**Kick-off: powered hip and knee exoskeleton for load carrying**

The civil protection agency is tendering for a powered exoskeleton for hips and knees. Its crews carry pumps, generators and medical cases on foot where vehicles can't go, and back injuries are the main cause of lost shifts. The machine must lead a back load past the wearer's legs to the ground. We plan for 100 a year.

**Carrying**
- Payload 50 kg, taken at an upright tube of 25 mm outside diameter behind the wearer. The agency's pack frames already clamp on that size.
- One hour of level walking with the load per battery. The battery is changed in the field without tools.
- 36 V supply, to suit the agency's chargers.
- Total mass 17 kg with battery.

**Movement**
- Hip from 10° back to 100° forward; knee from straight to 100°.
- Powered joints follow the leg at up to 360° a second.
- The wearer can sidestep, turn the feet and stand on uneven ground.

**Fit**
- Worn over the crew's own safety boots.
- One size for all: hip width adjustable by 80 mm in total, leg length by 80 mm, waist girths from 850 to 1,100 mm. A depot fitter sets it with hand tools.
- No more than 800 mm wide when standing at the widest setting, so that it passes a standard doorway.

**Safety and environment**
- A stop control takes power from all the drives.
- If power fails under load, the load must come down slowly enough for the wearer to take it over. Nobody may be left locked in position.
- Outdoor use in rain and sweat, splash-proof to IPX4.

**Support**
- The agency repairs its equipment in its own workshops. Electronics must be replaceable there with hand tools.

Processes and suppliers are open.

---

**What 50 kg asks of a leg**

The worst regular case is one leg in stance. It carries the payload and about 18 kg of machine: 68 kg, or 670 N. The torque at the knee depends on how far the knee stands off the line of that force. With 338 mm from hip to knee, a 473 mm shank and the knee bent 12.6°, the knee lies 43 mm off the line from hip to ankle, so it holds 670 × 0.043 = 29 N m. With a 518 mm shank at the same hip height the knee bends to 40°, the offset is 140 mm and the torque 94 N m. So the shank is adjustable, and for carrying it is set 45 mm short.

The hip pivot lies 110 mm ahead of the load on the leaning spine. The payload alone gives 490 × 0.110 = 54 N m; with the trunk and battery I estimate 65. If the hips hold this moment and the wearer doesn't, the knee, 59% of the way up from ankle to hip, takes 0.59 × 65 = 38 N m more: 67 N m. With half as much again in hand I want 100 N m at peak and about 50 continuously at all four joints, and one drive design serves them all.

Sideways, the hip's side-swing pin stands 222 mm from the middle, or 272 at the widest setting. With the trunk upright, one leg then sees up to 670 × 0.272 = 182 N m. Powering that axis would add two more drives, each with 0.6 kg of motor, reducer and bearing alone. I leave it free, from 10° inward to 30° outward. The wearer steadies the trunk, or lets it rest on the inward stop.

**Motor away from the pivot**

A motor on the joint's own axis would stack 45 mm of reducer and seal under a 36 mm motor: 81 mm before the joint's own encoder. It would also put the knee motor at the bottom of the swinging thigh. With the motor beside the joint the drum is 69 mm deep, the knee motor sits 195 mm higher, and the driver board fits between the two.

That needs a belt, and its place in the train matters. After the reducer, 107 N m on a 70 mm pulley would pull over 3,000 N. Before it, the motor's 2.1 N m on a 24-tooth, 3 mm pitch pulley (radius 11.5 mm) pulls 183 N, which allows a narrow belt. I take one 6 mm wide; its life at that peak is to be tested. If it breaks, a loaded knee drops or the trunk tips back, so each joint needs a second beside it, able to hold alone, and both need regular checks, as one can break unnoticed. That makes pulleys, drums and cases at least 6 mm deeper, which has to be worked out. The model below doesn't have the second belts, the larger hip bearing, the second stop button, the hips' damping, the hand releases or the further seals that I ask for here; all of them hold up its release. The belt runs 1:1, and the motor slides 1 mm each way to tension it.

The reducer is a size 20 strain wave set, 100:1, rated 52 N m and 107 at peak. The frameless 60 × 15 motor gives 0.75 N m continuously; at an assumed 70% efficiency that is 0.75 × 100 × 0.7 = 52 N m. At peak it could give 147, so the reducer sets the limit. A crossed roller bearing, 35 × 60 × 10, carries the leg, and the payload's weight passes through it and the case, not through the reducer. A lug on the ring that clamps this bearing is the end stop.

Each powered joint has its own magnetic encoder besides the motor's. Its magnet rides on a rod that comes up from the output hub through the hollow input shaft.

**When the power goes**

A holding brake would keep the load up, but it would lock the wearer in. Instead, transistors short the knee motors' windings. This damps the joint with about 190 N m s/rad, so 15 to 34 N m on two legs lets the knee start to sink at 4.5 to 10° a second. On one leg, 67 N m gives 20°. Both grow as the knee bends. A capacitor holds the short for minutes, after which the knees are free. Meanwhile bending one at 30° a second takes 100 N m, so each needs a hand release. The hips coast at once, so that the wearer can put a foot out. That leaves the trunk's 65 N m to the wearer, so they need damping like the knees', but only against tipping back, with the same release and a test.

**Trunk, legs and feet**

A milled frame in the small of the back holds the 25 × 2 spine and two 25 mm cross rods, 85 mm apart. A single round rod would have to hold the hip's torque by clamp friction. Two rods take 107 N m as a couple of 1,260 N. Each hip carrier slides 50 mm on stubs in the rods, held by slit collars.

Fork, thigh link, shank head, shank tubes and ankle are 7075; the cases and the shank's clamping sleeve are 6061. The shank telescopes by 90 mm, and a spare hole in the thigh link adds 20. The ankle stands beside the boot on a heel box with sole under it, so the load goes to the floor without crossing the boot. Twist, pitch and roll at the ankle are free, on composite bushes.

**Making a hundred a year**

That is 200 of most leg pieces and 400 of most drive pieces, too few for die-casting tools. Cases, links and forks are milled, with 6.5 mm corner radii in the main case pockets so that a stout cutter reaches the floor. In each drum the pilot and the bearing seat are bored in one set-up, so that they line up. Motor cans, shields, shafts and hubs are turned; plain metal sheet is laser-cut. The battery case and small caps are printed in nylon powder. Motors, reducers, bearings, belts, cells, sockets and buckles are bought.

**Power and cables**

Twenty 18650 cells, ten in series, give 36 V and 6 Ah: 216 Wh. The pack hangs under the frame in two straps with cam buckles, located by two studs, with one latching plug. Each leg has a 15 A fuse, and its drivers hold it to 12 A, or 430 W. A resistor takes the braking energy that a full pack refuses.

Three cables in a row run down each leg. Width, hip, knee, shank and ankle each have their own slack between two holds, so that none pulls on a plug. For the width, the cable makes one turn 56 mm across, 176 mm long. Giving up 50 mm leaves a 40 mm turn. At the knee the cable crosses the joint's axis, where bending only slackens it.

**Assembly and repair**

Each drive is built as a unit. The input shaft gets both its bearings on the bench, pressed by their inner rings, and then slides in, so no press force passes through the balls. The carriers slide into the rods, then forks, thighs, shanks and feet follow, and the harness and battery come last. The belt comes out once the lid, the drum and, at the knee, the motor's hood are off; at the hip the upper link comes off first. Boards are screwed and plugged; the battery's protection board snaps into the cell holders instead. Changing the reducer's lip seal needs a bearing puller.

**Against the memo**

- Payload: met for peak torque with 50 kg at the tube, 65 N m at the hip and 67 at the knee against 107. A pack centred more than about 85 mm behind the tube uses up the hip's margin (42 N m / 490 N). On one leg bent 30° the knee reaches its peak too (670 × 0.102 + 38 = 106 N m), so on stairs and in deep bends the payload is missed, and the wearer carries the rest. The agency has to say whether it allows that, and where its packs' centres lie; if need be, the drives must grow. The spine is the 25 mm tube asked for; the fatigue strength of rods, links and shanks isn't shown, and has to be worked out before release. Sideways it is missed, and the hip needs a larger bearing, with ring, hub and barrel to be worked out round it, and a test: on one leg at the widest setting, with the trunk tilted 10° onto the stop and the payload 0.47 m above the hip, the hip's bearing sees about 2 × (670 × 0.25 + 490 × 0.47 × sin 10°) / 0.047 + 670 = 9.5 kN, against a rating of 7.6.
- One hour's walking: to be tested. The pack allows 216 W on average. With each leg loaded half the time, the hip's effective torque is 65/√2 = 46 N m, under the rated 52, and the knee's is (670 × 0.043 + 38)/√2 = 47. A pack centred only 17 mm behind the tube takes the hip to its rating ((52 × √2 − 65) / 490). With the shank only 40 mm short, the knee would stand 62 mm off the line and its effective torque would be 56 N m, over the rating. As 2 mm more shank adds 4 N m, the drives' heat belongs in the test.
- Mass: missed. I estimate 19.6 kg against 17. Four metal-cased drives are the price of powering both joints. Will the agency accept it, with what the open changes add?
- 36 V: met, 10 × 3.6 V. Whether the agency's chargers suit the full pack's 42 V and its socket has to be asked. Battery change without tools: met, as two cam buckles and one plug open by hand.
- Joint range: met, hip 15° back to 115° forward, knee 0 to 120°.
- Speed: met. Unloaded, a 6,000 rpm winding through 100:1 would give 360° a second at 36 V, but only about 300 as the pack empties to 30 V. So the motors have an 8,000 rpm winding, at a third more current: 300 × 8,000/6,000 = 400° a second at 30 V leaves a tenth for drag, and the controller holds the joints to 360. A leg's supply gives one joint its peak torque up to 150° a second at best.
- Free movement: met, with 30° of sidestep, feet turning 15° in and 45° out, and 30° of roll each way.
- Boots: the plate's boot area is 286 × 128 mm, so that its buckled straps at instep and toe stand 112 apart; on a plate 112 wide they would leave only 97. The heel strap is elastic, as one of fixed length wouldn't follow the boot's size. Fit on the crew's boots to be tested.
- Adjustment: met, 100 mm in width, 110 in leg length, girths from 750 to 1,250 mm.
- Doorway: met, about 700 mm across the knee drums at the widest setting.
- Stop control: missed until there is one in front. One button opens two switches in series and takes power from all the drives, but it sits on the right of the housing behind the back; whether a loaded wearer reaches it is to be tested. A second must go on the waist belt's front. Between buckle and chest strap only 11 mm of the belt are free, so its place has to be worked out, and so has its lead along a belt that changes length.
- Power failure: missed for the hips, which leave the trunk to the wearer at once, and for the minutes of stiff knees afterwards. The hips' one-way damping and the hand releases have to be worked out; the rest is to be tested, above all the 20° a second on one leg.
- IPX4: to be tested. Lids and shells are sealed with silicone, and leads with foam and grommets. The battery's seam, the heel box's rim on the foot plate, the hip's belt plug and the slits of 0.3 to 1.3 mm between the cases and the drums and knee motors' hoods have no seal yet, and each needs one.
- Workshop repair: met, though a trunk board asks for that side's hip carrier and collars to come off first. Glue would keep the workshop from changing the battery's protection board and the load sensors under the boots. So the board is clipped and plugged, and the insole's rubber grips the sensors; the silicone where their leads enter the heel box is cut and renewed.

design.py (build123d, millimetres) builds the pieces and their assembly, and ends with product, the parts list, where each made piece names the folder of its shop programs. Its other words: bodies: what moves as one, the first standing still; joins: how the copies of a body hold; joints: a tree, each at 0 in the pose drawn; stops: copies that meet at the end of a range; couples: gears, screws, belts and cables; cables: drawn only; order: each copy with the way it comes from, and how far; show: about six seconds of the product at work; yearly: how many are made in a year; spec: the ratings, loads, sizes and flows of such a product; drives: what moves each axis; tools: tool points with their payload; balances: it walks, flies, swims or balances. Part 1 of 5:

FILE: design.py
"""Powered hip and knee exoskeleton that carries a back load to the ground."""

import math
from functools import cache
from itertools import accumulate

from build123d import *


# ---------------------------------------------------------------- stance and ranges
LEAN = 10  # the trunk leans forward
HIP_FLEXION, HIP_RANGE = 27.5, (-15, 115)
ABDUCTION, ABDUCTION_RANGE = -1, (-10, 30)
KNEE_FLEXION, KNEE_RANGE = 40, (0, 120)
TOE_OUT, TWIST_MIDDLE, TWIST_LIMIT = 22, 15, 30  # the twist's range lies about a foot that points outward
PITCH_RANGE, ROLL_LIMIT = (-20, 50), 30
WIDTH_TRAVEL, SHANK_RANGE = 50, (-60, 30)
LOADED_KNEE, LOADED_SHANK = 12.6, -45  # to carry, the shank is set so much shorter, and the knee then stands nearly straight

# ---------------------------------------------------------------- threads (ISO 261, ISO 273)
PITCH = {2: 0.4, 2.5: 0.45, 3: 0.5, 4: 0.7, 5: 0.8, 6: 1}
CLEARANCE = {2: 2.2, 2.5: 2.9, 3: 3.4, 4: 4.5, 5: 5.5}
COUNTERBORE = {2.5: 5, 3: 6, 4: 7.5, 5: 9.5}
LEAD = 0.5  # lead-in on seats and spigots
BOND, TUBE_PLAY = 0.05, 0.2  # play of a bonded seat, and of a seat for tube as drawn
CLAMP_PLAY = 0.05  # play of a slit clamp's bore on its tube, which the screws take up
PIN_GRIP, PIN_SLIP = 0.03, 0.02  # a pin's hole is reamed so much under size where it is pressed in, and over size where it slides in
FRONT_SEAT = 18.99  # N7 seat for the outer ring of a 698
SLIDING_SEAT, PILOT_SEAT = 16, 13  # H7 seats in which the outer rings of a 688 and a 686 float

# ---------------------------------------------------------------- lumbar housing: x forward, y up the spine, z to the right; origin on the upper rod
ROD_Y = -8
TUBE_D, TUBE_WALL = 25, 2
LOWER_ROD = (32, -79)
LUMBAR_W, LUMBAR_WALL, LUMBAR_EDGE = 84, 4, 2.5
LUMBAR_FRONT, LUMBAR_TOP = 70, 105
LUMBAR_BACK = [(10, LUMBAR_TOP, 10), (10, 58, 10), (-26, 21, 12), (-26, -40, 14)]  # the hump: corner and its radius
LUMBAR_HEEL = 16  # where the hump meets the tray
TRAY_DROP = 105  # the tray lies level, so far under the upper rod
GROOVE_W, GROOVE_TOP = 22, 97
FRAME_W, FRAME_PLAY = 32, 0.3
FRAME_WINDOWS = [(40, -12, 40, 66), (40, -10, 26, 100), (-0.5, -27, 29, 20)]  # centre, width, height
SHELL_SCREWS = [(22, 89), (22, 68), (2, 36), (32, 49), (57, 49), (-7, -42)]
STOP_BUTTON, STOP_BUTTON_D, ON_BUTTON_D = (46, 83), 16, 19
SPINE_X, SPINE_FOOT, SPINE_TOP = 43, 56, 473
SPINE_SCREWS = (68, 92)
TRUNK_BOARD, TRUNK_BOARD_AT, TRUNK_BOARD_HOLES = (46, 92), (40, -12), (38, 84)
HIP_PLUG, LINK_PLUG, BATTERY_PLUG, STOP_PLUG, BRAKE_PLUG = (13, 8), (-23, -3.5), (-23, -20), (4, 46), (9, -46)  # the mouths of the trunk boards' plugs
BRAKE_PEG, PHASE_PEG = ((0, 4.6), 3), ((5.3, -5.6), 1.8)  # the pegs of a Micro-Fit and a Mega-Fit plug: how far from the plug's place, and across
HIP_CAN, LINK_CAN, STOP_PLUG_PITCH = (1, 8), (-17, 8), 10
BRAKE_RESISTOR, RESISTOR_BODY, RESISTOR_HOLE = (56, -66), (16, 21, 5), 5.3  # TO-247, on the frame
BOARD_T, STANDOFF_H = 1.6, 5
OUTLET, OUTLET_SLOT, OUTLET_SLANT = (30, 27), (9, 16), 35  # a hip cable leaves the front wall aslant, and stays behind the pad's face
BATTERY_INLET, BATTERY_INLET_D = (-10, -32), 10  # in the left shell's side
BATTERY_CABLE, BUS_CABLE, FOOT_CABLE = 6.5, 5, 3.5
BUS_CORE, PHASE_CORE, CAN_PAIR = 1.7, 2.1, 1.5  # AWG 16, AWG 14 and twisted AWG 28, in thin ETFE

# ---------------------------------------------------------------- back plate and harness
SADDLES, SADDLE_H, SADDLE_W, SADDLE_SCREWS = (302, 388), 12, 46, 36
PLATE_X, PLATE_T = 68, 3
PLATE_EDGE = [(47, 243, 4), (66, 262, 4), (66, 392, 8), (46, 442, 6)]
STRIP_W, STRIP_T = 46, 1.5
STRAP_SLOT, STRAP_SLANT, SLOT_W, SPARE_SLOT = (40, 378), 38, 3.5, (4, 9)  # a second slot lies so far along the first, and under it
WEBBING_SLOTS = [(14, 270), (14, 345)]
STRAP_SCREW, WASHER_T = (52, 396), 0.8
STRAP_RETURN, STRAP_BAR = 30, (18, 12, 3)  # a shoulder strap's end, and the bar that clamps it to the plate's front
PAD_T = 8
WEB_T, THIN_WEB, WEB_GAP = 2, 1.5, 0.1  # webbing, and the gap between two layers of it
CAM_BAR, WAIST_BAR, CHEST_BAR = 5, 23, 20  # from a buckle's middle to the bars round which its straps turn back
SHOULDER_Z, SHOULDER_W, SHOULDER_TOP = 70, 38, 441
CHEST_BUCKLE, CHEST_TAIL, SEWN, WAIST_TAIL = 240, 200, 58, 224  # a tail is measured round its corners
BELT_Y, BELT_W, BELT_HALF, BELT_FRONT = -15, 50, 165, 304
BELT_SCREWS = (40, 26)
WAIST_PAD_H = 64

# ---------------------------------------------------------------- battery: x to the right, y forward, z up
BATTERY_L, BATTERY_D, BATTERY_H, BATTERY_WALL, BATTERY_R = 240, 75, 46, 2.5, 8
BATTERY_Y, BATTERY_SEAM, BATTERY_BUTTON = 24.5, -83, -98
BATTERY_SOCKET, BATTERY_STUDS, STUD_D = 18, 27, 8  # the socket is in the left end; two studs enter the tray
BATTERY_STRAPS, BATTERY_STRAP_W, BATTERY_BUCKLE_Z = 62, 20, 6
TRAY_L, TRAY_T, TRAY_SCREWS = 170, 4, (18, 32)
CELL_D, CELL_L, CELL_PITCH, CELL_FIRST, CELL_SERIES = 18.4, 65, 18.8, -63.5, 10  # 18650 cells
HOLDER_T, HOLDER_Y, PACK_PLAY, PEG_D = 8, 24, 0.25, 5
NICKEL_T, INSULATOR_T, INSULATOR_H, INSULATOR_HOLE = 0.2, 0.5, 39, 4  # the cells' strips, and the fish paper over them
CAP_LIP, CAP_BOSS, CAP_SCREW_Y, BATTERY_SOCKET_D = 6, (6.8, 7.4, 8.5), 24, 16  # the bosses' length, width and height

# ---------------------------------------------------------------- rods, collars and links
UPPER_ROD_L, LOWER_ROD_L = 432, 314
COLLAR_D, COLLAR_L, COLLAR_SEAT = 34, 36, 14
COLLAR_LUG, COLLAR_LUG_W, COLLAR_SCREW_X, COLLAR_SCREWS, SLIT = 26, 18, 21, (8, 27), 2
COLLAR_CUT, COLLAR_KEY_Z, KEY_DEPTH = (4, 16), 7, 1.8  # the cut between a collar's two clamps, its key screw, and how far the frame's set screws enter the rods
STUB_D, STUB_PLAY, STUB_L, STUB_BORE = 20.8, 0.06, 105, (12, 92)  # at full width a stub still reaches 33 into its rod
STUB_FLANGE, STUB_NECK, BOSS_D, BOSS_PCD, BOSS_PIN = 16, 6, 54, 42, 8
STOP_SCREW_Z, STOP_SLOT_W, STOP_SLOT_FLOOR = 25, 4.2, 7.6
LINK_T, LINK_EDGE = 8, 1
BOSS_SCREWS, MOTOR_BOSS_PCD, PILLAR_D, BOSS_CAP = 8, 50, 8, (26, 5)  # the upper link's two rings of screws, each round a domed cap
HIP_MOTOR = (67, 0)
HIP_SLOPE = 49  # the hip unit against the spine
ARM_SCREWS = [(103, -88), (100, -110)]
ARM_SEATS = (58, 76)  # along the hip housing
ARM_DOWELS, LINK_DOWELS, ARM_PIN, ARM_PIN_OUT = (50, 84), [(101.5, -99), (74, -106)], (4, 12), 4.5  # they locate the arm on the housing, and the lower link on the arm

# ---------------------------------------------------------------- a drive: z outward from the housing's inner face, x from the joint to the motor
BARREL_D, FLOOR, THIN_FLOOR = 76, 7, 3
OUTPUT_BEARING, ROLLER_PCD = (35, 60, 10), 46.8  # crossed rollers
NIP = 0.2  # ring and link stand off housing and hub by so much, and clamp the bearing's rings
RING_T, RING_BORE, RING_PCD, RING_LAND = 3, 46, 67, (51, 59.8)
RING_DOWELS, RING_PIN_D = (0, 150), 3
LUG_R, LUG_W, LUG_H, LUG_HALF, LUG_PLAY = 26, 5, 5, 8, 0.5  # the end stop: a lug on the bearing ring, in a groove of the link
HIP_LUG, HIP_SWEEP, KNEE_LUG, KNEE_SWEEP = 0, 68, -60, 62  # where the lug stands, and how far the link turns each way from it
CUP_ROOM = 53
FLEX_Z = 12.2  # the flexspline's output face
SPLINE_D, SPLINE_W, SPLINE_PCD, SPLINE_PD = 70, 7.5, 62, 50.8  # high-torque strain wave cup set, size 20
CUP_L, FLEX_BOSS, FLEX_BOSS_T, FLEX_BORE, FLEX_PCD = 21.3, 32, 3, 16, 24
WAVE_BORE, WAVE_HUB, WAVE_HUB_H = 10, 21, 4.6  # its hub points into the cup
RATIO = 100
SPLINE_Z = FLEX_Z + CUP_L
SPLINE_TOP = SPLINE_Z + SPLINE_W
COVER_RIM, COVER_ROOM, LIP_SEAL = 1, 1, (10, 14, 3)  # the seal cover stands COVER_ROOM clear of the flexspline's rim
COVER_TOP = SPLINE_TOP + COVER_ROOM + LIP_SEAL[2]
RIM_Z = 38
HUB_PILOT, HUB_FLANGE, OUTPUT_PCD, OUTPUT_DOWELS, OUTPUT_PIN_D = 2, 41, 28, 27, 5
OUTPUT_D, OUTPUT_IN, OUTPUT_OUT = 62, -13, -3.5  # the output link's disc
PILOT_FLANGE_T, PILOT_Z, PILOT_D = 3, 21, 6  # the input shaft's inner bearing
SHAFT_D, SHAFT_BORE, SHAFT_FLAT, END_FLOAT = 8, 3.8, 0.5, 0.2
ROD_D, ROD_THREAD, ROD_RELIEF, ROD_HEX, ROD_BUSH = 3, (2, 5), (1.4, 1.5), (2.5, 1.5), (4.5, 3)  # the joint encoder's rod
PULLEY_Z = COVER_TOP + 0.6
PULLEY_TEETH, BELT_PITCH, DRIVE_BELT_W, PULLEY_L, PULLEY_FLANGE = 24, 3, 6, 9, 26
BELT_Z = PULLEY_Z + 4.5
BELT_ROOM, BELT_FLOOR, NECK_W, TENSION = 28, 43, 36, 1  # the motor slides TENSION each way
CAP_SEAT = PULLEY_Z + PULLEY_L
CAP_FLANGE, CAP_TOP, THIN_LID, DRUM_FILLET = 48.5, 67.5, 1.5, 5.5
KNEE_DRUM, KNEE_STEPS, KNEE_LID_PCD = 55, [(66, 52), (60, 56)], 48
ENCODER_BOARD, ENCODER_T, ENCODER_SINK, ENCODER_SCREWS = (-7, 19, 28), 1, 3, 22  # from, to, width
MAGNET_D, MAGNET_H, MAGNET_SINK = 6, 2.5, 5.1
CUP_D, CUP_RIM, CUP_FLOOR, CUP_SLEEVE = 7.4, 1.5, 0.5, (6, 2.8)  # the cup that centres a joint's magnet on the rod's end
DRIVER_BOARD, DRIVER_HOLES, BOARD_POCKET = (80, 54), (72, 46), 31  # the floor is thin so far to each side of the board's middle
BUS_PLUG, CAN_PLUG, FOOT_OUTLET, PHASE_PLUG = (-12.5, 23), (-22, 23), (-26.3, 16), (32.5, 0)  # on the driver board, all clear of the sockets' backs
ENCODER_PLUG, SERVICE_PLUG, HEAT_PLUG = (-36.5, 13), (-26.3, -16.7), (29.4, -23.5)
CAVITY_W, CAVITY_R, CASE_TOP = 56, 6.5, 56
PORT, PORT_Y, PORT_T, PORT_PITCH, SOCKET_D, NUT_T = (36, 18), 30.5, 1.5, 17, 12, 2.5
SOCKET_PITCH, SOCKET_THREAD, SOCKET_CUPS = 1, 9, 3
SOCKET_DEPTHS = {12: 19, 16: 22}  # how far a push-pull socket of each size reaches behind its flange, with its solder cups
ELBOW = (12, 8)  # where a plug's lead leaves it

# ---------------------------------------------------------------- a motor: z from its back
CAN_D, CAN_L, CAN_PCD = 72, 36, 65
STATOR_D, STATOR_BORE, STACK_L, STACK_Z, WINDING_H, ROTOR_D, ROTOR_BORE = 60, 43, 15, 13.5, 4.5, 41.8, 33  # frameless 60 x 15
SHIELD_T, MOTOR_BACK_PCD, FRONT_BEARING_Z, MOTOR_SHAFT_END, MOTOR_FLAT_Z = 6, 50, 29, 50.5, 39
WAVE_WASHER = (15.6, 12.8, 0.2, 0.9)  # outside, bore, sheet and working height
REAR_BEARING_Z = SHIELD_T + WAVE_WASHER[3]
LEAD_NOTCH, LEAD_SLOT = 12, 14
LEAD_CHANNEL, LEAD_BRIDGE = 12, (28, 3)  # an encoder's lead; in the shield it dives under a bridge, from this radius out and so thick
LEAD_SEAL, SEAL_WINDOW, SEAL_GAP = (28, 7), (2, 20), 5  # foam round the motor's leads, squeezed between case and can
ROTOR_HOLES, ROTOR_HUB_L, CAN_RECESS = (21.5, 8), 10, (25, 2)  # the recess takes the windings' end: its boss, and the wall left
BACK_COVER_D, BACK_COVER_T, HIP_PAD_T = 62, 6, 10

# ---------------------------------------------------------------- hip unit
HIP_Z = 195
HIP_BELT_TEETH = 171
HIP_SPAN = (HIP_BELT_TEETH - PULLEY_TEETH) * BELT_PITCH / 2
HIP_HEAD_D, HIP_NOSE_D, HIP_NOSE, HIP_BOX_W = 78, 64, 70, 62
HIP_BOX_END = HIP_SPAN - CAN_D / 2 - SEAL_GAP
HIP_STEP, HIP_SKIRT, HIP_DECK, HIP_CAVITY = 14, 28, (39, 44.5), (66, 174)
HIP_THIN_FLOORS = [(88, 141), (151, HIP_CAVITY[1])]
HIP_LID_T, HIP_LID_SCREWS, PLUG_D, PLUG_HOLE = 3, (51, 19), 40, 32
PLUG_T, PLUG_LEDGE, PLUG_RELIEF = 3, 2, 2  # its fingers spring from inside its head, and catch under a thinned ledge of the lid
HIP_PORT, HIP_BOARD = (120, 27), 110

# ---------------------------------------------------------------- fork and thigh
PIN_FLAT, PIN_FLAT_L = 0.5, 3.4  # where its set screw bears on a pivot pin
FORK_L, FORK_Z, FORK_W, FORK_GAP, FORK_FLOOR, FORK_EYE, FORK_PIN = 80, 27, 50, 32, 15, 14, 10
THIGH_L, THIGH_T, THIGH_FACE = 258, 16, 7  # the knee housing lies so far outside the abduction pin
FORK_STOP, THIGH_NOSE = 4, (11, 27)  # the inward stop: the fork's floor ends so far above the pin, and meets a nose of the link from and to so far inside it
BUSH_FLANGE, PIVOT_PLAY = 1, 0.1
THIGH_SCREWS, THIGH_PITCH = (68, 88, 108, 128), 20  # with the link's spare hole the thigh is one pitch longer

# ---------------------------------------------------------------- knee unit
KNEE_BELT_TEETH = 154
KNEE_SPAN = (KNEE_BELT_TEETH - PULLEY_TEETH) * BELT_PITCH / 2
KNEE_PLATE, KNEE_NECK_W, KNEE_BOX, KNEE_BOX_W, CRADLE_D = 26, 52, (54, 154), 64, 78
KNEE_LID_T, KNEE_CROWN, KNEE_CROWN_H, KNEE_LID_SCREWS = 3, (63, 144), 10, (92, 48)
KNEE_SEAM, SEAM_W, SEAM_DEPTH = 72, 2, 0.5  # a line across the crown
KNEE_PORT, SCREEN_SCREW, HOOD_H, BRIDGE_T = (114, 25), (138, 17), 18, 2
THIGH_RIB = 14

# ---------------------------------------------------------------- shank and ankle: down from the knee
SHANK_L, SHANK_Z = 518, OUTPUT_OUT
HEAD_W, HEAD_COLLAR, NECK_FILLET, COLLAR_FILLET = 25, (40, 48), 12, 3
UPPER_TUBE_D, UPPER_TUBE_WALL, UPPER_TUBE_TOP, UPPER_TUBE_L = 22, 2, 56, 246
SPIGOT_D, SPIGOT_L, SPIGOT_BLEND = (20, 17.8), 55, 8  # a scarf joint: the spigot is thick where the tube's wall is thin
TUBE_RELIEF = (18.5, 100)  # the upper tube is drilled out for the lower one
EXIT_DOWN, EXIT_TURN = 145, -90  # the cable's slot looks inward: the knee's torque does not strain that fibre, and the load's sideways moment presses it
SLEEVE_L, SLEEVE_SEAT, SLEEVE_SCREWS, SLEEVE_SCREW_X, SLEEVE_STOP = 78, 48, (17, 31), 12.2, 14
SLEEVE_END = UPPER_TUBE_TOP + UPPER_TUBE_L + SLEEVE_SEAT
SLEEVE_SAW = (26, 33, 40)  # the slitting saw's last place, and its diameter
LOWER_TUBE_D, LOWER_TUBE_WALL, LOWER_TUBE_L = 18, 3, 228
JOURNAL_D, JOURNAL_L, LENGTH_STOP_FLOOR = 16, 34, 7.5
CABLE_SLOT = (6.5, 24)
SOCKET_OD, SOCKET_BORE, SOCKET_FLOOR, SOCKET_TOP, TWIST_BUSH_L, THRUST_T = 25, 18, 19, 53, 10, 1
TWIST_SCREW, TWIST_SLOT_W, TWIST_RIB, TWIST_SEAT = 36.5, 5.8, 16.5, 15
DOG_THREAD, DOG, DOG_HEAD = (8, 1.25, 8), (5.5, 4), (11, 5)  # the twist's stop screw, DIN 922: thread, pitch and length; its dog and its head
ANKLE_W, ANKLE_GAP, ANKLE_FLOOR, ANKLE_EYE, ANKLE_PIN = 32, 18, 13, 11, 8
CROSS_L, ROLL_Z = 20, 78
BRACKET_L, BRACKET_GAP, BRACKET_W, BRACKET_BASE, BRACKET_SCREWS = 50, 32, 28, 13, (16, 20)

# ---------------------------------------------------------------- foot: x outward, y forward, z up; origin on the floor under the ankle
SOLE_T, FOOT_PLATE_T, INSOLE_T = 5, 4, 3
SHOE_X = -102
SOLE_SHAPE = [(-20, 54), (52, 64), (146, 64), (164, 48)]  # along the shoe, half width
HEEL_BOX, HEEL_BOX_H, HEEL_BOX_EDGE, HEEL_BOX_ROOF, HEEL_BOX_SCREWS = (78, 104), 46, 5, 5, (65, 90)
FOOT_INLET, FOOT_INLET_D = 23, 7
FOOT_BOARD, FOOT_BOARD_HOLES, FOOT_PLUG, SENSOR_PLUG = (36, 54), 46, (13, 0), (-14, 12)
SENSOR_D, SENSORS = 22, (-25, 135)
FOOT_STRAP_W, FOOT_STRAP_HALF, INSTEP, TOE = 25, 57, (66, 118), (140, 76)  # place along the shoe, height
HEEL_STRAP_Z, HEEL_STRAP_W, HEEL_BACK, BUCKLE_Z = 52, 25, -70, 28
INSTEP_PAD_W, INSTEP_PAD_T = 50, 4

# ---------------------------------------------------------------- the legs' cables: a loop at each joint, held at both of its ends
CLIP_W, CLIP_T, CLIP_BEND, CLIP_GAP = 10, 1.2, 1, 0.2  # nylon P-clips; the screw closes the gap between the legs
CLIP_M, CLIP_THREAD, CLIP_REACH, CLIP_END = 3, 6.5, 8, 5  # the screw stands so far from the bore, and from the legs' end
FOOT_CLIP_D, GROMMET_GRIP = 3, 0.4  # the foot cable's clip, and the slits of its grommets, are tight on it
HEAD_CLIP, CRADLE_CLIP = (189, 33), (KNEE_SPAN, 32.5)  # clips' screws: under the hip housing's head, and behind the knee motor
ARM_CLIP, ARM_CLIP_TURN, ARM_EAR_W = (51, 50), 65, 12  # on an ear of the hip arm; it aims the hip's loop forward, away from the joint
LINK_CLIP, LINK_CLIP_TURN = 58, 25  # on the thigh link's inner face, so far above the knee
TIE_DOWN, TIE_W, TIE_T, TIE_HEAD = 80, 2.5, 1, (3.6, 5, 4.7)  # a cable tie on the shank, so far under the knee
CURL_AT, CURL_D, CURL_PITCH = (50, 90), 56, 16  # one preformed turn beside the lumbar housing, which draws smaller as the width is set
HIP_LOOP, HIP_LOOP_R, LOOP_R = 400, 90, 25  # the hip's loop rounds a corner so far ahead of its clip; the loops' other bends
KNEE_LOOP, KNEE_LOOP_Z = 42, -22  # the foot cable bows so far beyond its clip, and crosses the knee's axis just off the shank head's inner face
UPPER_COIL, LOWER_COIL, COIL_PITCH = (127, 9.5, 1), (180, 5.5, 2), 42  # in the shank's tubes, for its length alone: top, corners' radius, turns
ANKLE_LOOP = [(35, -50, 0), (25, -40, 58), (10, 45, 50)]  # its corners, round the ankle fork's front and outer side: up, back and outward from the ankle

TOP = (Align.CENTER, Align.CENTER, Align.MAX)
FOOT = (Align.CENTER, Align.CENTER, Align.MIN)
FLIP = Rot(180, 0, 0)


# ================================================================ sketch and hole helpers
def polar(r, degrees):
    return r * math.cos(math.radians(degrees)), r * math.sin(math.radians(degrees))


def rounded(points):
    """A face through (x, y) or (x, y, corner radius)."""
    spots, arcs = [Vector(*p[:2]) for p in points], []
    for k, p in enumerate(points):
        here, r = spots[k], p[2] if len(p) > 2 else 0
        back, on = (spots[k - 1] - here).normalized(), (spots[(k + 1) % len(spots)] - here).normalized()
        half = math.radians(back.get_angle(on)) / 2
        arcs.append([here + back * (r / math.tan(half)), here + (back + on).normalized() * (r / math.sin(half) - r), here + on * (r / math.tan(half))] if r else [here])
    return closed(arcs)


def wrapped(circles):
    """The face that a band encloses which runs anticlockwise round (x, y, radius)."""
    ways = []
    for a, b in zip(circles, circles[1:] + circles[:1]):
        ways.append(math.degrees(math.atan2(b[1] - a[1], b[0] - a[0]) - math.acos((a[2] - b[2]) / math.dist(a[:2], b[:2]))))
    turns = [(ways[k - 1], (ways[k] - ways[k - 1]) % 360) for k in range(len(circles))]
    return closed([[Vector(x, y) + Vector(polar(r, start + f * turn)) for f in ((0, 0.5, 1) if r else (0,))] for (x, y, r), (start, turn) in zip(circles, turns)])


def closed(arcs):
    edges = []
    for arc, following in zip(arcs, arcs[1:] + arcs[:1]):
        if len(arc) == 3:
            edges.append(Edge.make_three_point_arc(*arc))
        if (arc[-1] - following[0]).length > 1e-6:
            edges.append(Edge.make_line(arc[-1], following[0]))
    face = Face(Wire(edges))
    return face if face.normal_at().Z > 0 else -face


def beside(path, by, loop=False):
    """The corners of a path moved to its left; their radii follow."""
    spots, out = [Vector(*p[:2]) for p in path], []
    for k, p in enumerate(path):
        before = spots[k] - spots[k - 1] if k or loop else spots[1] - spots[0]
        after = spots[(k + 1) % len(spots)] - spots[k] if k < len(spots) - 1 or loop else before
        left = [Vector(-v.Y, v.X).normalized() for v in (before, after)]
        moved = spots[k] + (left[0] + left[1]) * (by / (1 + left[0].dot(left[1])))
        r = p[2] - math.copysign(1, before.cross(after).Z) * by if len(p) > 2 and p[2] else 0
        out.append((moved.X, moved.Y, r))
    return out


def band(path, thickness):
    """The edge view of a strap whose middle runs along the path."""
    return rounded(beside(path, thickness / 2) + beside(path, -thickness / 2)[::-1])


def shortened(path, length):
    """A path's start, measured round its corners."""
    for k, (a, b) in enumerate(zip(path, path[1:])):
        run = math.dist(a[:2], b[:2])
        if length <= run:
            return path[:k + 1] + [tuple(a[i] + (b[i] - a[i]) * length / run for i in (0, 1))]
        length -= run


def folded(path, t, side, tail):
    """A strap's path whose end turns back round a bar, to its left (1) or right (-1), and lies along it for the length of tail."""
    end, r, lying = Vector(*path[-1][:2]), 1.5 * t, t + WEB_GAP
    ahead = (end - Vector(*path[-2][:2])).normalized()
    out = Vector(-ahead.Y, ahead.X) * side
    eye = [(*tuple(end + ahead * u + out * v)[:2], radius) for u, v, radius in ((r, 0, r), (r, 2 * r, r), (-2 * t, 2 * r, 3 * t), (-6.5 * t, lying, 3 * t))]
    return path[:-1] + eye + shortened(beside(path, side * lying)[::-1], tail)[1:]


def both_sides(half):
    """An outline from its right half."""
    return half + [(-p[0], *p[1:]) for p in half[::-1]]


def notches(sketch):
    """The inside corners of a sketch."""
    face = sketch.faces()[0]
    return [v for v in face.outer_wire().vertices() if sum(face.is_inside(Vector(v) + Vector(polar(0.2, a + 2))) for a in range(0, 360, 5)) > 39]


def chamfered(profile):
    """The corners of a turned profile of (radius, z) or (radius, z, chamfer)."""
    out = []
    for k, p in enumerate(profile):
        near = (profile[k - 1], profile[(k + 1) % len(profile)])
        out += [tuple(p[i] + (q[i] - p[i]) * p[2] / math.dist(p[:2], q[:2]) for i in (0, 1)) for q in near] if len(p) > 2 else [p]
    return out


def section(profile):
    return Plane.XZ * rounded(chamfered(profile))


def circle_of(diameter, count, start=0, z=0):
    return [Pos(*polar(diameter / 2, start + 360 * k / count), z) for k in range(count)]


def corners_of(size, centre=(0, 0), z=0):
    return [Pos(centre[0] + i * size[0] / 2, centre[1] + j * size[1] / 2, z) for i in (-1, 1) for j in (-1, 1)]


def raised(places, by):
    return [at * Pos(0, 0, by) for at in places]


def flipped(places):
    return [at * FLIP for at in places]


def facing(point, way, x_dir=None):
    return Location(Plane(point, x_dir=x_dir, z_dir=way))


def drilled(places, d, depth, point=False):
    """Holes down from each place; with point, they end in a drill's cone."""
    tip = d / 2 / math.tan(math.radians(59)) * point
    with Locations(*places):
        add(Solid.revolve(section([(0, 0), (d / 2, 0), (d / 2, -depth), (0, -depth - tip)]), 360, Axis.Z), mode=Mode.SUBTRACT)


def tapped(places, m, depth):
    """Blind threads, drilled two pitches deeper."""
    drilled(places, round(m - PITCH[m], 2), depth + 2 * PITCH[m], point=True)
    drilled(places, m, depth)


def reamed(places, d, depth):
    """Blind dowel holes."""
    drilled(places, round(d - 0.2, 1), depth + 0.6, point=True)
    drilled(places, d, depth)


def counterbored(places, m, grip, above):
    """Holes for socket screws whose heads bear at the places."""
    drilled(places, CLEARANCE[m], grip)
    drilled(flipped(places), COUNTERBORE[m], above)


def countersunk(places, m, depth):
    """Holes for ISO 10642 heads."""
    r = CLEARANCE[m] / 2
    with Locations(*places):
        add(Solid.revolve(section([(0, 0), (1.12 * m, 0), (r, r - 1.12 * m), (r, -depth), (0, -depth)]), 360, Axis.Z), mode=Mode.SUBTRACT)


def seated(places, d, depth):
    """Bores with a lead-in."""
    with Locations(*places):
        add(Solid.revolve(section([(0, 0), (d / 2 + LEAD, 0), (d / 2, -LEAD), (d / 2, -depth), (0, -depth)]), 360, Axis.Z), mode=Mode.SUBTRACT)


def layer(face, z0, z1, mode=Mode.ADD, plane=Plane.XY):
    """A face or sketch extruded between two heights over a plane."""
    extrude(plane.offset(z0) * face, amount=z1 - z0, dir=plane.z_dir, mode=mode)


def block(x0, x1, width, r=0):
    """A rectangle about the x axis."""
    return rounded([(x0, -width / 2, r), (x1, -width / 2, r), (x1, width / 2, r), (x0, width / 2, r)])


def disc(d, x=0, y=0):
    return Face(Wire.make_circle(d / 2, Plane((x, y, 0))))


def slot(a, b, width):
    return wrapped([(*a, width / 2), (*b, width / 2)])


def arc_slot(r, half, width):
    """A slot along a circle, half degrees to each side of x."""
    outer, inner = [[Vector(polar(r + j * width / 2, j * a)) for a in (-half, 0, half)] for j in (1, -1)]
    ahead, behind = [Vector(polar(r, j * half)) + Vector(polar(width / 2, j * (half + 90))) for j in (1, -1)]
    return closed([outer, [outer[-1], ahead, inner[0]], inner, [inner[-1], behind, outer[0]]])


def stop_flat(distance, angle, near, far):
    """Two points of the flat that meets a fork's floor when the knuckle has turned to angle."""
    return [tuple(Vector(polar(distance, angle)) + Vector(polar(along, angle + 90)))[:2] for along in (near, far)]


CUT = Mode.SUBTRACT
ACROSS = Plane((0, 0, 0), x_dir=(1, 0, 0), z_dir=(0, -1, 0))  # sketch x, y are x, z


# ================================================================ trunk
def on_tray(x):
    """The height of the level tray in the leaning housing."""
    return (x * math.sin(math.radians(LEAN)) - TRAY_DROP) / math.cos(math.radians(LEAN))


def lumbar_outline(inset=0, below=0):
    """The housing's side view, less inset on every side but the open bottom."""
    wall = beside([(LUMBAR_FRONT, on_tray(LUMBAR_FRONT)), (LUMBAR_FRONT, LUMBAR_TOP, 10), *LUMBAR_BACK, (LUMBAR_HEEL, on_tray(LUMBAR_HEEL))], inset)
    for end, near in ((0, 1), (-1, -2)):
        a, b = wall[end], wall[near]
        over = [p[1] - on_tray(p[0]) + below for p in (a, b)]
        wall[end] = tuple(a[i] + (b[i] - a[i]) * over[0] / (over[0] - over[1]) for i in (0, 1))
    return rounded(wall)


LEVEL = Rot(0, 0, LEAN) * Location(Plane.YZ).inverse()  # right, forward and up, in the housing's coordinates
RODS = [(0, 0), LOWER_ROD]
HUMP_WAY = Vector(on_tray(LUMBAR_HEEL) - LUMBAR_BACK[-1][1], LUMBAR_BACK[-1][0] - LUMBAR_HEEL).normalized()
FRAME_SET_SCREWS = [facing((-TUBE_D / 2, 0, 0), (-1, 0, 0)), facing(Vector(LOWER_ROD) + HUMP_WAY * (TUBE_D / 2), HUMP_WAY), *[facing((SPINE_X + TUBE_D / 2, y, 0), (1, 0, 0)) for y in SPINE_SCREWS]]
TRAY_HOLES = flipped([LEVEL * at for at in corners_of(TRAY_SCREWS, (0, BATTERY_Y), -TRAY_DROP)])
BELT_HOLES = [facing((LUMBAR_FRONT, BELT_Y + j * BELT_SCREWS[1] / 2, i * BELT_SCREWS[0] / 2), (1, 0, 0)) for i in (1, -1) for j in (1, -1)]


def on_face(points, z, side):
    """Places on the right (1) or left (-1) face of the housing, looking outward."""
    return [facing((*p, side * z), (0, 0, side), (1, 0, 0)) for p in points]


def trunk_board_holes(z, side):
    return on_face([tuple(at.position)[:2] for at in corners_of(TRUNK_BOARD_HOLES, TRUNK_BOARD_AT)], z, side)


@cache
def make_lumbar_frame():
    with BuildPart() as frame:
        layer(lumbar_outline(LUMBAR_WALL + FRAME_PLAY), -FRAME_W / 2, FRAME_W / 2)
        for x, y, w, h in FRAME_WINDOWS:
            layer(Pos(x, y) * block(-w / 2, w / 2, h, 6.5), -FRAME_W, FRAME_W, CUT)
        for side in (1, -1):
            seated(on_face(RODS, FRAME_W / 2, side), TUBE_D + TUBE_PLAY, FRAME_W)
            tapped(on_face(SHELL_SCREWS, FRAME_W / 2, side) + trunk_board_holes(FRAME_W / 2, side), 3, 7.5)
        spine_top = LUMBAR_TOP - LUMBAR_WALL - FRAME_PLAY
        seated([facing((SPINE_X, spine_top, 0), (0, 1, 0))], TUBE_D + TUBE_PLAY, spine_top - SPINE_FOOT)
        drilled(raised(FRAME_SET_SCREWS, 11), 5, 13)
        tapped(TRAY_HOLES, 4, 7.5)
        tapped(on_face([BRAKE_RESISTOR], FRAME_W / 2, 1), 3, 7.5)
    return frame.part


def lumbar_shell(side_hole, d):
    half = LUMBAR_W / 2
    with BuildPart() as shell:
        layer(lumbar_outline(), 0, half)
        rim = shell.faces().sort_by(Axis.Z)[-1].edges()
        chamfer([e for e in rim if e.center().Y > on_tray(e.center().X) + 1], LUMBAR_EDGE)
        layer(lumbar_outline(LUMBAR_WALL, 10), 0, half - LUMBAR_WALL, CUT)
        layer(rounded([(-40, -120), (35, -120), (35, GROOVE_TOP), (-40, GROOVE_TOP)]), 0, GROOVE_W / 2, CUT)
        drilled(on_face(RODS, half, 1), TUBE_D + 0.5, LUMBAR_WALL)
        drilled([facing((SPINE_X, LUMBAR_TOP, 0), (0, 1, 0))], TUBE_D + 0.5, LUMBAR_WALL)
        countersunk(on_face(SHELL_SCREWS, half, 1), 3, LUMBAR_WALL)
        drilled(BELT_HOLES[:2], 4, LUMBAR_WALL)
        layer(Pos(*OUTLET) * slot((-OUTLET_SLOT[1] / 2, 0), (OUTLET_SLOT[1] / 2, 0), OUTLET_SLOT[0]), LUMBAR_FRONT - LUMBAR_WALL, LUMBAR_FRONT, CUT, Plane.YZ)
        drilled(on_face([side_hole], half, 1), d, LUMBAR_WALL)
    return shell.part


@cache
def make_right_shell():
    return lumbar_shell(STOP_BUTTON, STOP_BUTTON_D + 0.5)


@cache
def make_left_shell():
    return mirror(lumbar_shell(BATTERY_INLET, BATTERY_INLET_D), Plane.XY)


def tube(d, wall, length, z=0):
    with BuildPart() as piece:
        layer(disc(d) - disc(d - 2 * wall), z, z + length)
    return piece.part


def rod_holes(length, middle):
    """Places and sizes of the holes that the frame's set screw and both collars' key screws enter"""
    ends = [facing((0, -TUBE_D / 2, j * (length / 2 - COLLAR_SEAT + COLLAR_KEY_Z)), (0, -1, 0)) for j in (1, -1)]
    return [([middle], 5.1), (ends, 4.1)]


UPPER_ROD_HOLES = rod_holes(UPPER_ROD_L, FRAME_SET_SCREWS[0])
LOWER_ROD_HOLES = rod_holes(LOWER_ROD_L, Pos(-Vector(LOWER_ROD)) * FRAME_SET_SCREWS[1])


def width_rod(length, holes):
    with BuildPart() as rod:
        add(tube(TUBE_D, TUBE_WALL, length, -length / 2))
        for places, d in holes:
            drilled(places, d, TUBE_D / 2)
    return rod.part


@cache
def make_upper_rod():
    return width_rod(UPPER_ROD_L, UPPER_ROD_HOLES)


@cache
def make_lower_rod():
    return width_rod(LOWER_ROD_L, LOWER_ROD_HOLES)


@cache
def make_spine():
    return tube(TUBE_D, TUBE_WALL, SPINE_TOP - SPINE_FOOT)


def turned(profile):
    with BuildPart() as piece:
        revolve(section(profile), Axis.Z)
    return piece.part


SPINE_PLUG = [(0, -10), (TUBE_D / 2 - TUBE_WALL - 0.15, -10, LEAD), (TUBE_D / 2 - TUBE_WALL - 0.15, 0), (TUBE_D / 2, 0), (TUBE_D / 2, 3, 1), (0, 3)]


@cache
def make_spine_plug():
    return turned(SPINE_PLUG)


SADDLE_SPLIT, SADDLE_EAR, SADDLE_REACH = 0.5, 6, PLATE_X - STRIP_T - SPINE_X
SADDLE_HOLES = [facing((0, j * SADDLE_SCREWS / 2, 0), (-1, 0, 0)) for j in (1, -1)]


@cache
def make_spine_saddle():
    """About the spine's axis, x toward the back plate."""
    reach = SADDLE_REACH
    with BuildPart() as saddle:
        layer(block(SADDLE_SPLIT, reach, SADDLE_W, 1.5) - disc(TUBE_D), -SADDLE_H / 2, SADDLE_H / 2)
        layer(slot((reach - 5.5, -7.5), (reach - 5.5, 7.5), 6), -SADDLE_H, SADDLE_H, CUT)
        tapped(raised(SADDLE_HOLES, -SADDLE_SPLIT), 4, 8.5)
        tapped(flipped(raised(SADDLE_HOLES, -reach)), 4, 8.5)
    return saddle.part


@cache
def make_saddle_cap():
    with BuildSketch() as outline:
        Circle(TUBE_D / 2 + 3)
        add(block(-SADDLE_EAR, 0, SADDLE_W))
        add(block(-SADDLE_SPLIT, SADDLE_W, 2 * SADDLE_W), mode=CUT)
        Circle(TUBE_D / 2, mode=CUT)
    with BuildPart() as cap:
        layer(outline.sketch, -SADDLE_H / 2, SADDLE_H / 2)
        drilled(raised(SADDLE_HOLES, SADDLE_EAR), CLEARANCE[4], SADDLE_EAR)
    return cap.part


PLATE_HOLES = [Pos(j * SADDLE_SCREWS / 2, y, PLATE_T) for y in SADDLES for j in (1, -1)]
STRAP_HOLES = [Pos(j * STRAP_SCREW[0], STRAP_SCREW[1], PLATE_T) for j in (1, -1)]


ALONG_SLOT, OFF_SLOT = Vector(polar(1, -STRAP_SLANT)), Vector(polar(1, 90 - STRAP_SLANT))
SLOT_EDGE = Vector(STRAP_SLOT) + OFF_SLOT * (SLOT_W / 2)  # the strap turns round it


def slanted(centre, length, side=1):
    """The ends of a line along the right (1) or left (-1) strap slot."""
    return [(side * p.X, p.Y) for p in (Vector(centre) + ALONG_SLOT * (j * length / 2) for j in (-1, 1))]


def webbing_slots(z):
    for j in (1, -1):
        for x, y in WEBBING_SLOTS:
            layer(slot((j * x, y - 13), (j * x, y + 13), SLOT_W), 0, z, CUT)


@cache
def make_back_plate():
    """Flat, z toward the wearer."""
    with BuildPart() as plate:
        layer(rounded(both_sides(PLATE_EDGE)), 0, PLATE_T)
        for j in (1, -1):
            for centre in (Vector(STRAP_SLOT), Vector(STRAP_SLOT) + ALONG_SLOT * SPARE_SLOT[0] - OFF_SLOT * SPARE_SLOT[1]):
                layer(slot(*slanted(centre, SHOULDER_W, j), SLOT_W), 0, PLATE_T, CUT)
        webbing_slots(PLATE_T)
        drilled(PLATE_HOLES + STRAP_HOLES, CLEARANCE[4], PLATE_T)
    return plate.part


@cache
def make_back_strip():
    """Stiffens the plate's middle, under the saddles."""
    with BuildPart() as strip:
        layer(rounded(both_sides([(STRIP_W / 2, PLATE_EDGE[0][1], 2), (STRIP_W / 2, PLATE_EDGE[-1][1], 2)])), 0, STRIP_T)
        webbing_slots(STRIP_T)
        drilled(PLATE_HOLES, CLEARANCE[4], PLATE_T)
    return strip.part


@cache
def make_strap_bar():
    length, width, thickness = STRAP_BAR
    with BuildPart() as bar:
        layer(slot((-length / 2, 0), (length / 2, 0), width), 0, thickness)
        drilled([Pos(0, 0, thickness)], 4, thickness)
    return bar.part


@cache
def make_back_pad():
    with BuildPart() as pad:
        layer(rounded(beside(both_sides([(x, y, 10) for x, y, _ in PLATE_EDGE]), 2, loop=True)), 0, PAD_T)
        drilled(raised(PLATE_HOLES, PAD_T - PLATE_T), 10, PAD_T)
        for j in (1, -1):  # notches for the straps' ends
            near, far = [slanted(Vector(STRAP_SLOT) + OFF_SLOT * off + ALONG_SLOT * 20, SHOULDER_W + 42, j) for off in (-3, STRAP_RETURN + 3)]
            layer(rounded([(*p, 2) for p in near + far[::-1]]), 0, PAD_T, CUT)
    return pad.part


SHOULDER_KNEE, BEHIND_PLATE = SHOULDER_TOP - 15, PLATE_X - THIN_WEB / 2
CHEST_X, BEHIND_BELT = BELT_FRONT + 1.5 * WEB_T + 2 * WEB_GAP + THIN_WEB / 2, BELT_FRONT - WEB_T / 2 - WEB_GAP - THIN_WEB / 2
SHOULDER_PATH = folded([(BEHIND_PLATE, SHOULDER_KNEE), (BEHIND_PLATE, SHOULDER_TOP, 13), (CHEST_X, SHOULDER_TOP, 120), (CHEST_X, CHEST_BUCKLE + CHEST_BAR)], THIN_WEB, 1, SEWN)
SLOT_TURN = (PLATE_T + THIN_WEB) / 2
SLOT_PATH = [(1, BEHIND_PLATE), (-SLOT_TURN, BEHIND_PLATE, SLOT_TURN), (-SLOT_TURN, BEHIND_PLATE + 2 * SLOT_TURN, SLOT_TURN), (STRAP_RETURN, BEHIND_PLATE + 2 * SLOT_TURN)]


def shoulder_tab(beyond=0):
    """The strap's slanted run on the back plate, down to the slot's edge or so far beyond: across, up."""
    ends = slanted(SLOT_EDGE - OFF_SLOT * beyond, SHOULDER_W)
    inner, outer = [(x, end[1] + (x - end[0]) / math.tan(math.radians(STRAP_SLANT))) for end, x in zip(ends, (SHOULDER_Z - SHOULDER_W / 2, SHOULDER_Z + SHOULDER_W / 2))]
    return [(inner[0], SHOULDER_KNEE), inner, *ends, outer, (outer[0], SHOULDER_KNEE)]


@cache
def make_right_shoulder_strap():
    """It turns through the plate's slot, and one screw clamps both layers; its other end is sewn round the buckle's bar."""
    through_slot = Plane((0, SLOT_EDGE.Y, SLOT_EDGE.X), x_dir=(0, OFF_SLOT.Y, OFF_SLOT.X), z_dir=(0, OFF_SLOT.X, -OFF_SLOT.Y))
    with BuildPart() as strap:
        layer(band(SHOULDER_PATH, THIN_WEB), SHOULDER_Z - SHOULDER_W / 2, SHOULDER_Z + SHOULDER_W / 2)
        layer(rounded(shoulder_tab()), -PLATE_X, THIN_WEB - PLATE_X, plane=Plane.ZY)
        layer(band(SLOT_PATH, THIN_WEB), -SHOULDER_W / 2, SHOULDER_W / 2, plane=through_slot)
        drilled([facing((PLATE_X + PLATE_T + THIN_WEB, STRAP_SCREW[1], STRAP_SCREW[0]), (1, 0, 0))], CLEARANCE[4], PLATE_T + 2 * THIN_WEB)
    return strap.part


@cache
def make_left_shoulder_strap():
    return mirror(make_right_shoulder_strap(), Plane.XY)


def chest_path():
    """From a sewn eye, which slides on the waist belt and keeps its tail, up to the ladder lock and out to a tail of its own."""
    r, top, sewn_x = (CHEST_X - BEHIND_BELT) / 2, BELT_Y + BELT_W / 2 + 3, CHEST_X - THIN_WEB - WEB_GAP
    low = BELT_Y - BELT_W / 2 - r
    eye = [(sewn_x, top + 12 + SEWN), (sewn_x, top + 12, 6), (BEHIND_BELT, top, 6), (BEHIND_BELT, low, r), (CHEST_X, low, r)]
    return folded(eye + [(CHEST_X, CHEST_BUCKLE - CHEST_BAR)], THIN_WEB, -1, CHEST_TAIL)


@cache
def make_chest_strap():
    return strap(chest_path(), THIN_WEB, SHOULDER_W)


BELT_BACK = LUMBAR_FRONT + WEB_T / 2

WAIST_PATH = both_sides(folded([(BELT_HALF, BELT_BACK, 100), (BELT_HALF, BELT_FRONT, 66), (WAIST_BAR, BELT_FRONT)], WEB_T, -1, WAIST_TAIL)[::-1])
PAD_PATH = beside(both_sides([(BELT_HALF, 190), (BELT_HALF, BELT_BACK, 100)]), -(WEB_T + PAD_T) / 2)
BELT_PLATE = (BELT_SCREWS[0] + 14, BELT_SCREWS[1] + 14)


def strap(path, thickness, width):
    with BuildPart() as webbing:
        layer(band(path, thickness), -width / 2, width / 2)
    return webbing.part


@cache
def make_waist_belt():
    """x to the right, y forward. With its two tails it fits girths from 750 to 1,250."""
    with BuildPart() as belt:
        layer(band(WAIST_PATH, WEB_T), -BELT_W / 2, BELT_W / 2)
        drilled([Location(ACROSS) * at for at in corners_of(BELT_SCREWS, z=-LUMBAR_FRONT)], CLEARANCE[4], WEB_T)
    return belt.part


def pad_window():
    return block(-BELT_PLATE[0] / 2 - 1, BELT_PLATE[0] / 2 + 1, BELT_PLATE[1] + 2, 4)


@cache
def make_waist_pad():
    with BuildPart() as pad:
        layer(band(PAD_PATH, PAD_T), -WAIST_PAD_H / 2, WAIST_PAD_H / 2)
        layer(pad_window(), -LUMBAR_FRONT - 20, -LUMBAR_FRONT, CUT, ACROSS)
    return pad.part


@cache
def make_belt_plate():
    with BuildPart() as plate:
        layer(block(-BELT_PLATE[0] / 2, BELT_PLATE[0] / 2, BELT_PLATE[1], 4), 0, BRIDGE_T)
        drilled(corners_of(BELT_SCREWS, z=BRIDGE_T), CLEARANCE[4], BRIDGE_T)
    return plate.part


def board(size, holes, d, thickness=BOARD_T, peg=None):
    with BuildPart() as laminate:
        layer(block(-size[0] / 2, size[0] / 2, size[1], 3), 0, thickness)
        drilled(raised(holes, thickness), d, thickness)
        if peg:
            plug, offset, peg_d = peg
            drilled([Pos(*plug, thickness) * Pos(*offset)], peg_d, thickness)
    return laminate.part


@cache
def make_power_board():
    return board(TRUNK_BOARD, corners_of(TRUNK_BOARD_HOLES), 3.2, peg=(BRAKE_PLUG, *BRAKE_PEG))


@cache
def make_main_board():
    return board(TRUNK_BOARD, corners_of(TRUNK_BOARD_HOLES), 3.2)


# ================================================================ battery
@cache
def make_battery_tray():
    """z down from the face that meets the lumbar frame."""
    with BuildPart() as tray:
        layer(block(-TRAY_L / 2, TRAY_L / 2, BATTERY_D - 2, 6), 0, TRAY_T)
        countersunk(corners_of(TRAY_SCREWS, z=TRAY_T), 4, TRAY_T)
        drilled([Pos(j * BATTERY_STUDS, 0, TRAY_T) for j in (1, -1)], STUD_D + 0.8, TRAY_T)
    return tray.part


def battery_body(inset, edge):
    with BuildPart() as body:
        layer(block(inset - BATTERY_L / 2, BATTERY_L / 2 - inset, BATTERY_H - 2 * inset, BATTERY_R - inset), inset - BATTERY_D / 2, BATTERY_D / 2 - inset, plane=ACROSS)
        if edge:
            chamfer([e for face in body.faces().filter_by(Axis.Y) for e in face.edges()], edge)
    return body.part


BATTERY_SCREWS = flipped([Pos(BATTERY_SEAM + CAP_BOSS[0] / 2, j * CAP_SCREW_Y, -BATTERY_H / 2) for j in (1, -1)])
BATTERY_END = facing((-BATTERY_L / 2, BATTERY_SOCKET, 0), (-1, 0, 0), (0, 0, 1))


@cache
def make_battery_case():
    with BuildPart() as case:
        add(battery_body(0, 1.5))
        add(battery_body(BATTERY_WALL, 0), mode=CUT)
        split(bisect_by=Plane.YZ.offset(BATTERY_SEAM), keep=Keep.TOP)
        drilled(BATTERY_SCREWS, 3.3, BATTERY_WALL)
        with Locations(*[(j * BATTERY_STUDS, 0, BATTERY_H / 2) for j in (1, -1)]):
            Cylinder(STUD_D / 2, TRAY_T - 0.4, align=FOOT)
        chamfer(case.edges().group_by(Axis.Z)[-1], 0.8)
    return case.part


@cache
def make_battery_cap():
    inside = (BATTERY_D - 2 * BATTERY_WALL, BATTERY_H - 2 * BATTERY_WALL)
    with BuildPart() as cap:
        add(battery_body(0, 1.5))
        add(battery_body(BATTERY_WALL, 0), mode=CUT)
        split(bisect_by=Plane.YZ.offset(BATTERY_SEAM), keep=Keep.BOTTOM)
        chamfer(cap.faces().sort_by(Axis.X)[-1].outer_wire().edges(), 0.6)  # the seam
        for less, x0, x1, mode in ((0, -3, 0, Mode.ADD), (0.4, 0, CAP_LIP, Mode.ADD), (3.6, -3, CAP_LIP, CUT)):  # a lip that enters the case
            layer(block((less - inside[0]) / 2, (inside[0] - less) / 2, inside[1] - less), BATTERY_SEAM + x0, BATTERY_SEAM + x1, mode, Plane.YZ)
        for j in (1, -1):  # the screws' bosses also keep the cell pack in
            layer(Pos(BATTERY_SEAM, j * CAP_SCREW_Y) * block(0, *CAP_BOSS[:2]), 0.2 - inside[1] / 2, CAP_BOSS[2] - inside[1] / 2)
        drilled(BATTERY_SCREWS, 2.2, BATTERY_WALL + CAP_BOSS[2])
        drilled([facing((BATTERY_BUTTON, -BATTERY_D / 2, 0), (0, -1, 0))], ON_BUTTON_D + 0.3, BATTERY_WALL)
        drilled([BATTERY_END], BATTERY_SOCKET_D + 0.3, BATTERY_WALL)
    return cap.part


CELLS = [(CELL_FIRST + k * CELL_PITCH, j * CELL_PITCH / 2) for k in range(CELL_SERIES) for j in (1, -1)]
HOLDER_END = CELL_FIRST - CELL_PITCH / 2 - 1.5
PACK_END, PACK_SIDE, PACK_TOP = [size / 2 - BATTERY_WALL - PACK_PLAY for size in (BATTERY_L, BATTERY_D, BATTERY_H)]
SERIES_STRIPS = [(CELL_FIRST + (k + 0.5) * CELL_PITCH, 1 if k % 2 else -1) for k in range(CELL_SERIES - 1)]  # along the pack, and on which side
END_STRIPS = [(CELLS[k][0], 1) for k in (0, -1)]
PEGS = [(x, j * (PACK_TOP - 2.8)) for x, _ in SERIES_STRIPS[::4] for j in (1, -1)]


@cache
def make_cell_holder():
    with BuildPart() as holder:
        layer(block(HOLDER_END, PACK_END, 2 * PACK_TOP, 6), -HOLDER_T / 2, HOLDER_T / 2)
        for peg in PEGS:  # the pack slides into the case on them, and they stand proud of its leads
            layer(disc(PEG_D, *peg), HOLDER_Y - PACK_SIDE, PACK_SIDE - HOLDER_Y)
        over, face = 18.2, HOLDER_END - BOARD_T  # the protection board stands on a shelf and snaps under a hook
        layer(rounded([(HOLDER_END + 7, over), (face - 0.1, over), (face - 0.1, over - 0.6), (face - 0.8, over - 0.6), (face - 0.8, over + 1.2), (HOLDER_END + 7, over + 1.2)]), -HOLDER_T / 2, HOLDER_T / 2)
        layer(rounded([(HOLDER_END + 7, -PACK_TOP), (face, -PACK_TOP), (face, -over), (HOLDER_END + 7, -over)]), -HOLDER_T / 2, HOLDER_T / 2)
        drilled([Pos(x, y, HOLDER_T / 2) for x, y in CELLS], CELL_D + 0.2, HOLDER_T)
        layer(block(CELLS[0][0], CELLS[-1][0], CELL_PITCH + 9) + block(CELLS[0][0] - 8.5, CELLS[-1][0] + 8.5, CELL_PITCH), -HOLDER_T, HOLDER_T, CUT)
    return holder.part


@cache
def make_cell_insulator():
    """Covers the cells' ends and their strips. Each lead leaves its own strip through a hole, and runs on the outside."""
    with BuildPart() as sheet:
        layer(block(HOLDER_END, CELLS[-1][0] + CELL_PITCH / 2 + 0.5, INSULATOR_H, 3), 0, INSULATOR_T)
        drilled([Pos(x, 0, INSULATOR_T) for x, _ in SERIES_STRIPS + END_STRIPS], INSULATOR_HOLE, INSULATOR_T)
        for x, z in PEGS:
            layer(slot((x, z), (x, 2 * z), PEG_D + 0.5), 0, INSULATOR_T, CUT)
    return sheet.part


def loop_path(half, low, high, r_low, r_high, meet):
    """A strap that runs round to a cam buckle on its left side, at the height meet. Its lower end is sewn round the buckle's bar; the tail of the upper one lies back over the top."""
    path = [(-half, meet - CAM_BAR), (-half, low, r_low), (half, low, r_low), (half, high, r_high), (-half, high, r_high), (-half, meet + CAM_BAR)]
    return folded(folded(path, THIN_WEB, -1, high - meet + 2 * half + r_high + 10)[::-1], THIN_WEB, 1, meet - low + 25)


BATTERY_ROUND = (BATTERY_D + THIN_WEB) / 2, (BATTERY_H + THIN_WEB) / 2
BATTERY_LOOP = loop_path(BATTERY_ROUND[0], -BATTERY_ROUND[1], BATTERY_ROUND[1] + TRAY_T, 2.5, 2.3, BATTERY_BUCKLE_Z)


@cache
def make_battery_strap():
    return strap(BATTERY_LOOP, THIN_WEB, BATTERY_STRAP_W)


# ================================================================ rod ends and hip carriers
COLLAR_CLAMPS = [facing((COLLAR_SCREW_X, COLLAR_LUG_W / 2, z), (0, 1, 0)) for z in COLLAR_SCREWS]
COLLAR_STOP, COLLAR_KEY = [facing((-COLLAR_D / 2, 0, z), (-1, 0, 0)) for z in (STOP_SCREW_Z, COLLAR_KEY_Z)]


def rod_collar_blank():
    """z outward along the rod, x up."""
    with BuildSketch() as outline:
        Circle(COLLAR_D / 2)
        add(block(0, COLLAR_LUG, COLLAR_LUG_W, 2))
        fillet(notches(outline), 5.5)
    with BuildPart() as collar:
        layer(outline.sketch, 0, COLLAR_L)
        seated([FLIP], TUBE_D + CLAMP_PLAY, COLLAR_SEAT)
        seated([Pos(0, 0, COLLAR_L)], STUB_D, COLLAR_L)
        drilled(COLLAR_CLAMPS, CLEARANCE[4], COLLAR_LUG_W / 2)
        drilled(COLLAR_CLAMPS, 4, COLLAR_LUG_W)
        drilled([COLLAR_STOP, COLLAR_KEY], 4, COLLAR_D / 2)
    return collar.part


@cache
def make_rod_collar():
    """A cut across parts its two clamps, for the rod and for the stub. Both are slackened to set the width; the key screw then keeps the collar on its rod."""
    with BuildPart() as collar:
        add(rod_collar_blank())
        layer(block(0, COLLAR_LUG, SLIT), 0, COLLAR_L, CUT)
        layer(block(COLLAR_CUT[0], COLLAR_LUG, COLLAR_D), COLLAR_CUT[1] - SLIT / 2, COLLAR_CUT[1] + SLIT / 2, CUT)
    return collar.part


STUB_R = (STUB_D - STUB_PLAY) / 2
ROD_STUB = [(0, STUB_BORE[1] - STUB_L + STUB_BORE[0] / 2 / math.tan(math.radians(59))), (STUB_BORE[0] / 2, STUB_BORE[1] - STUB_L), (STUB_BORE[0] / 2, -STUB_L),
            (STUB_R, -STUB_L, 1), (STUB_R, 0), (COLLAR_D / 2, 0, LEAD), (COLLAR_D / 2, STUB_NECK), (BOSS_D / 2, STUB_NECK, 2), (BOSS_D / 2, STUB_FLANGE, 1), (0, STUB_FLANGE)]
STUB_PIN_DEPTH = 6.5
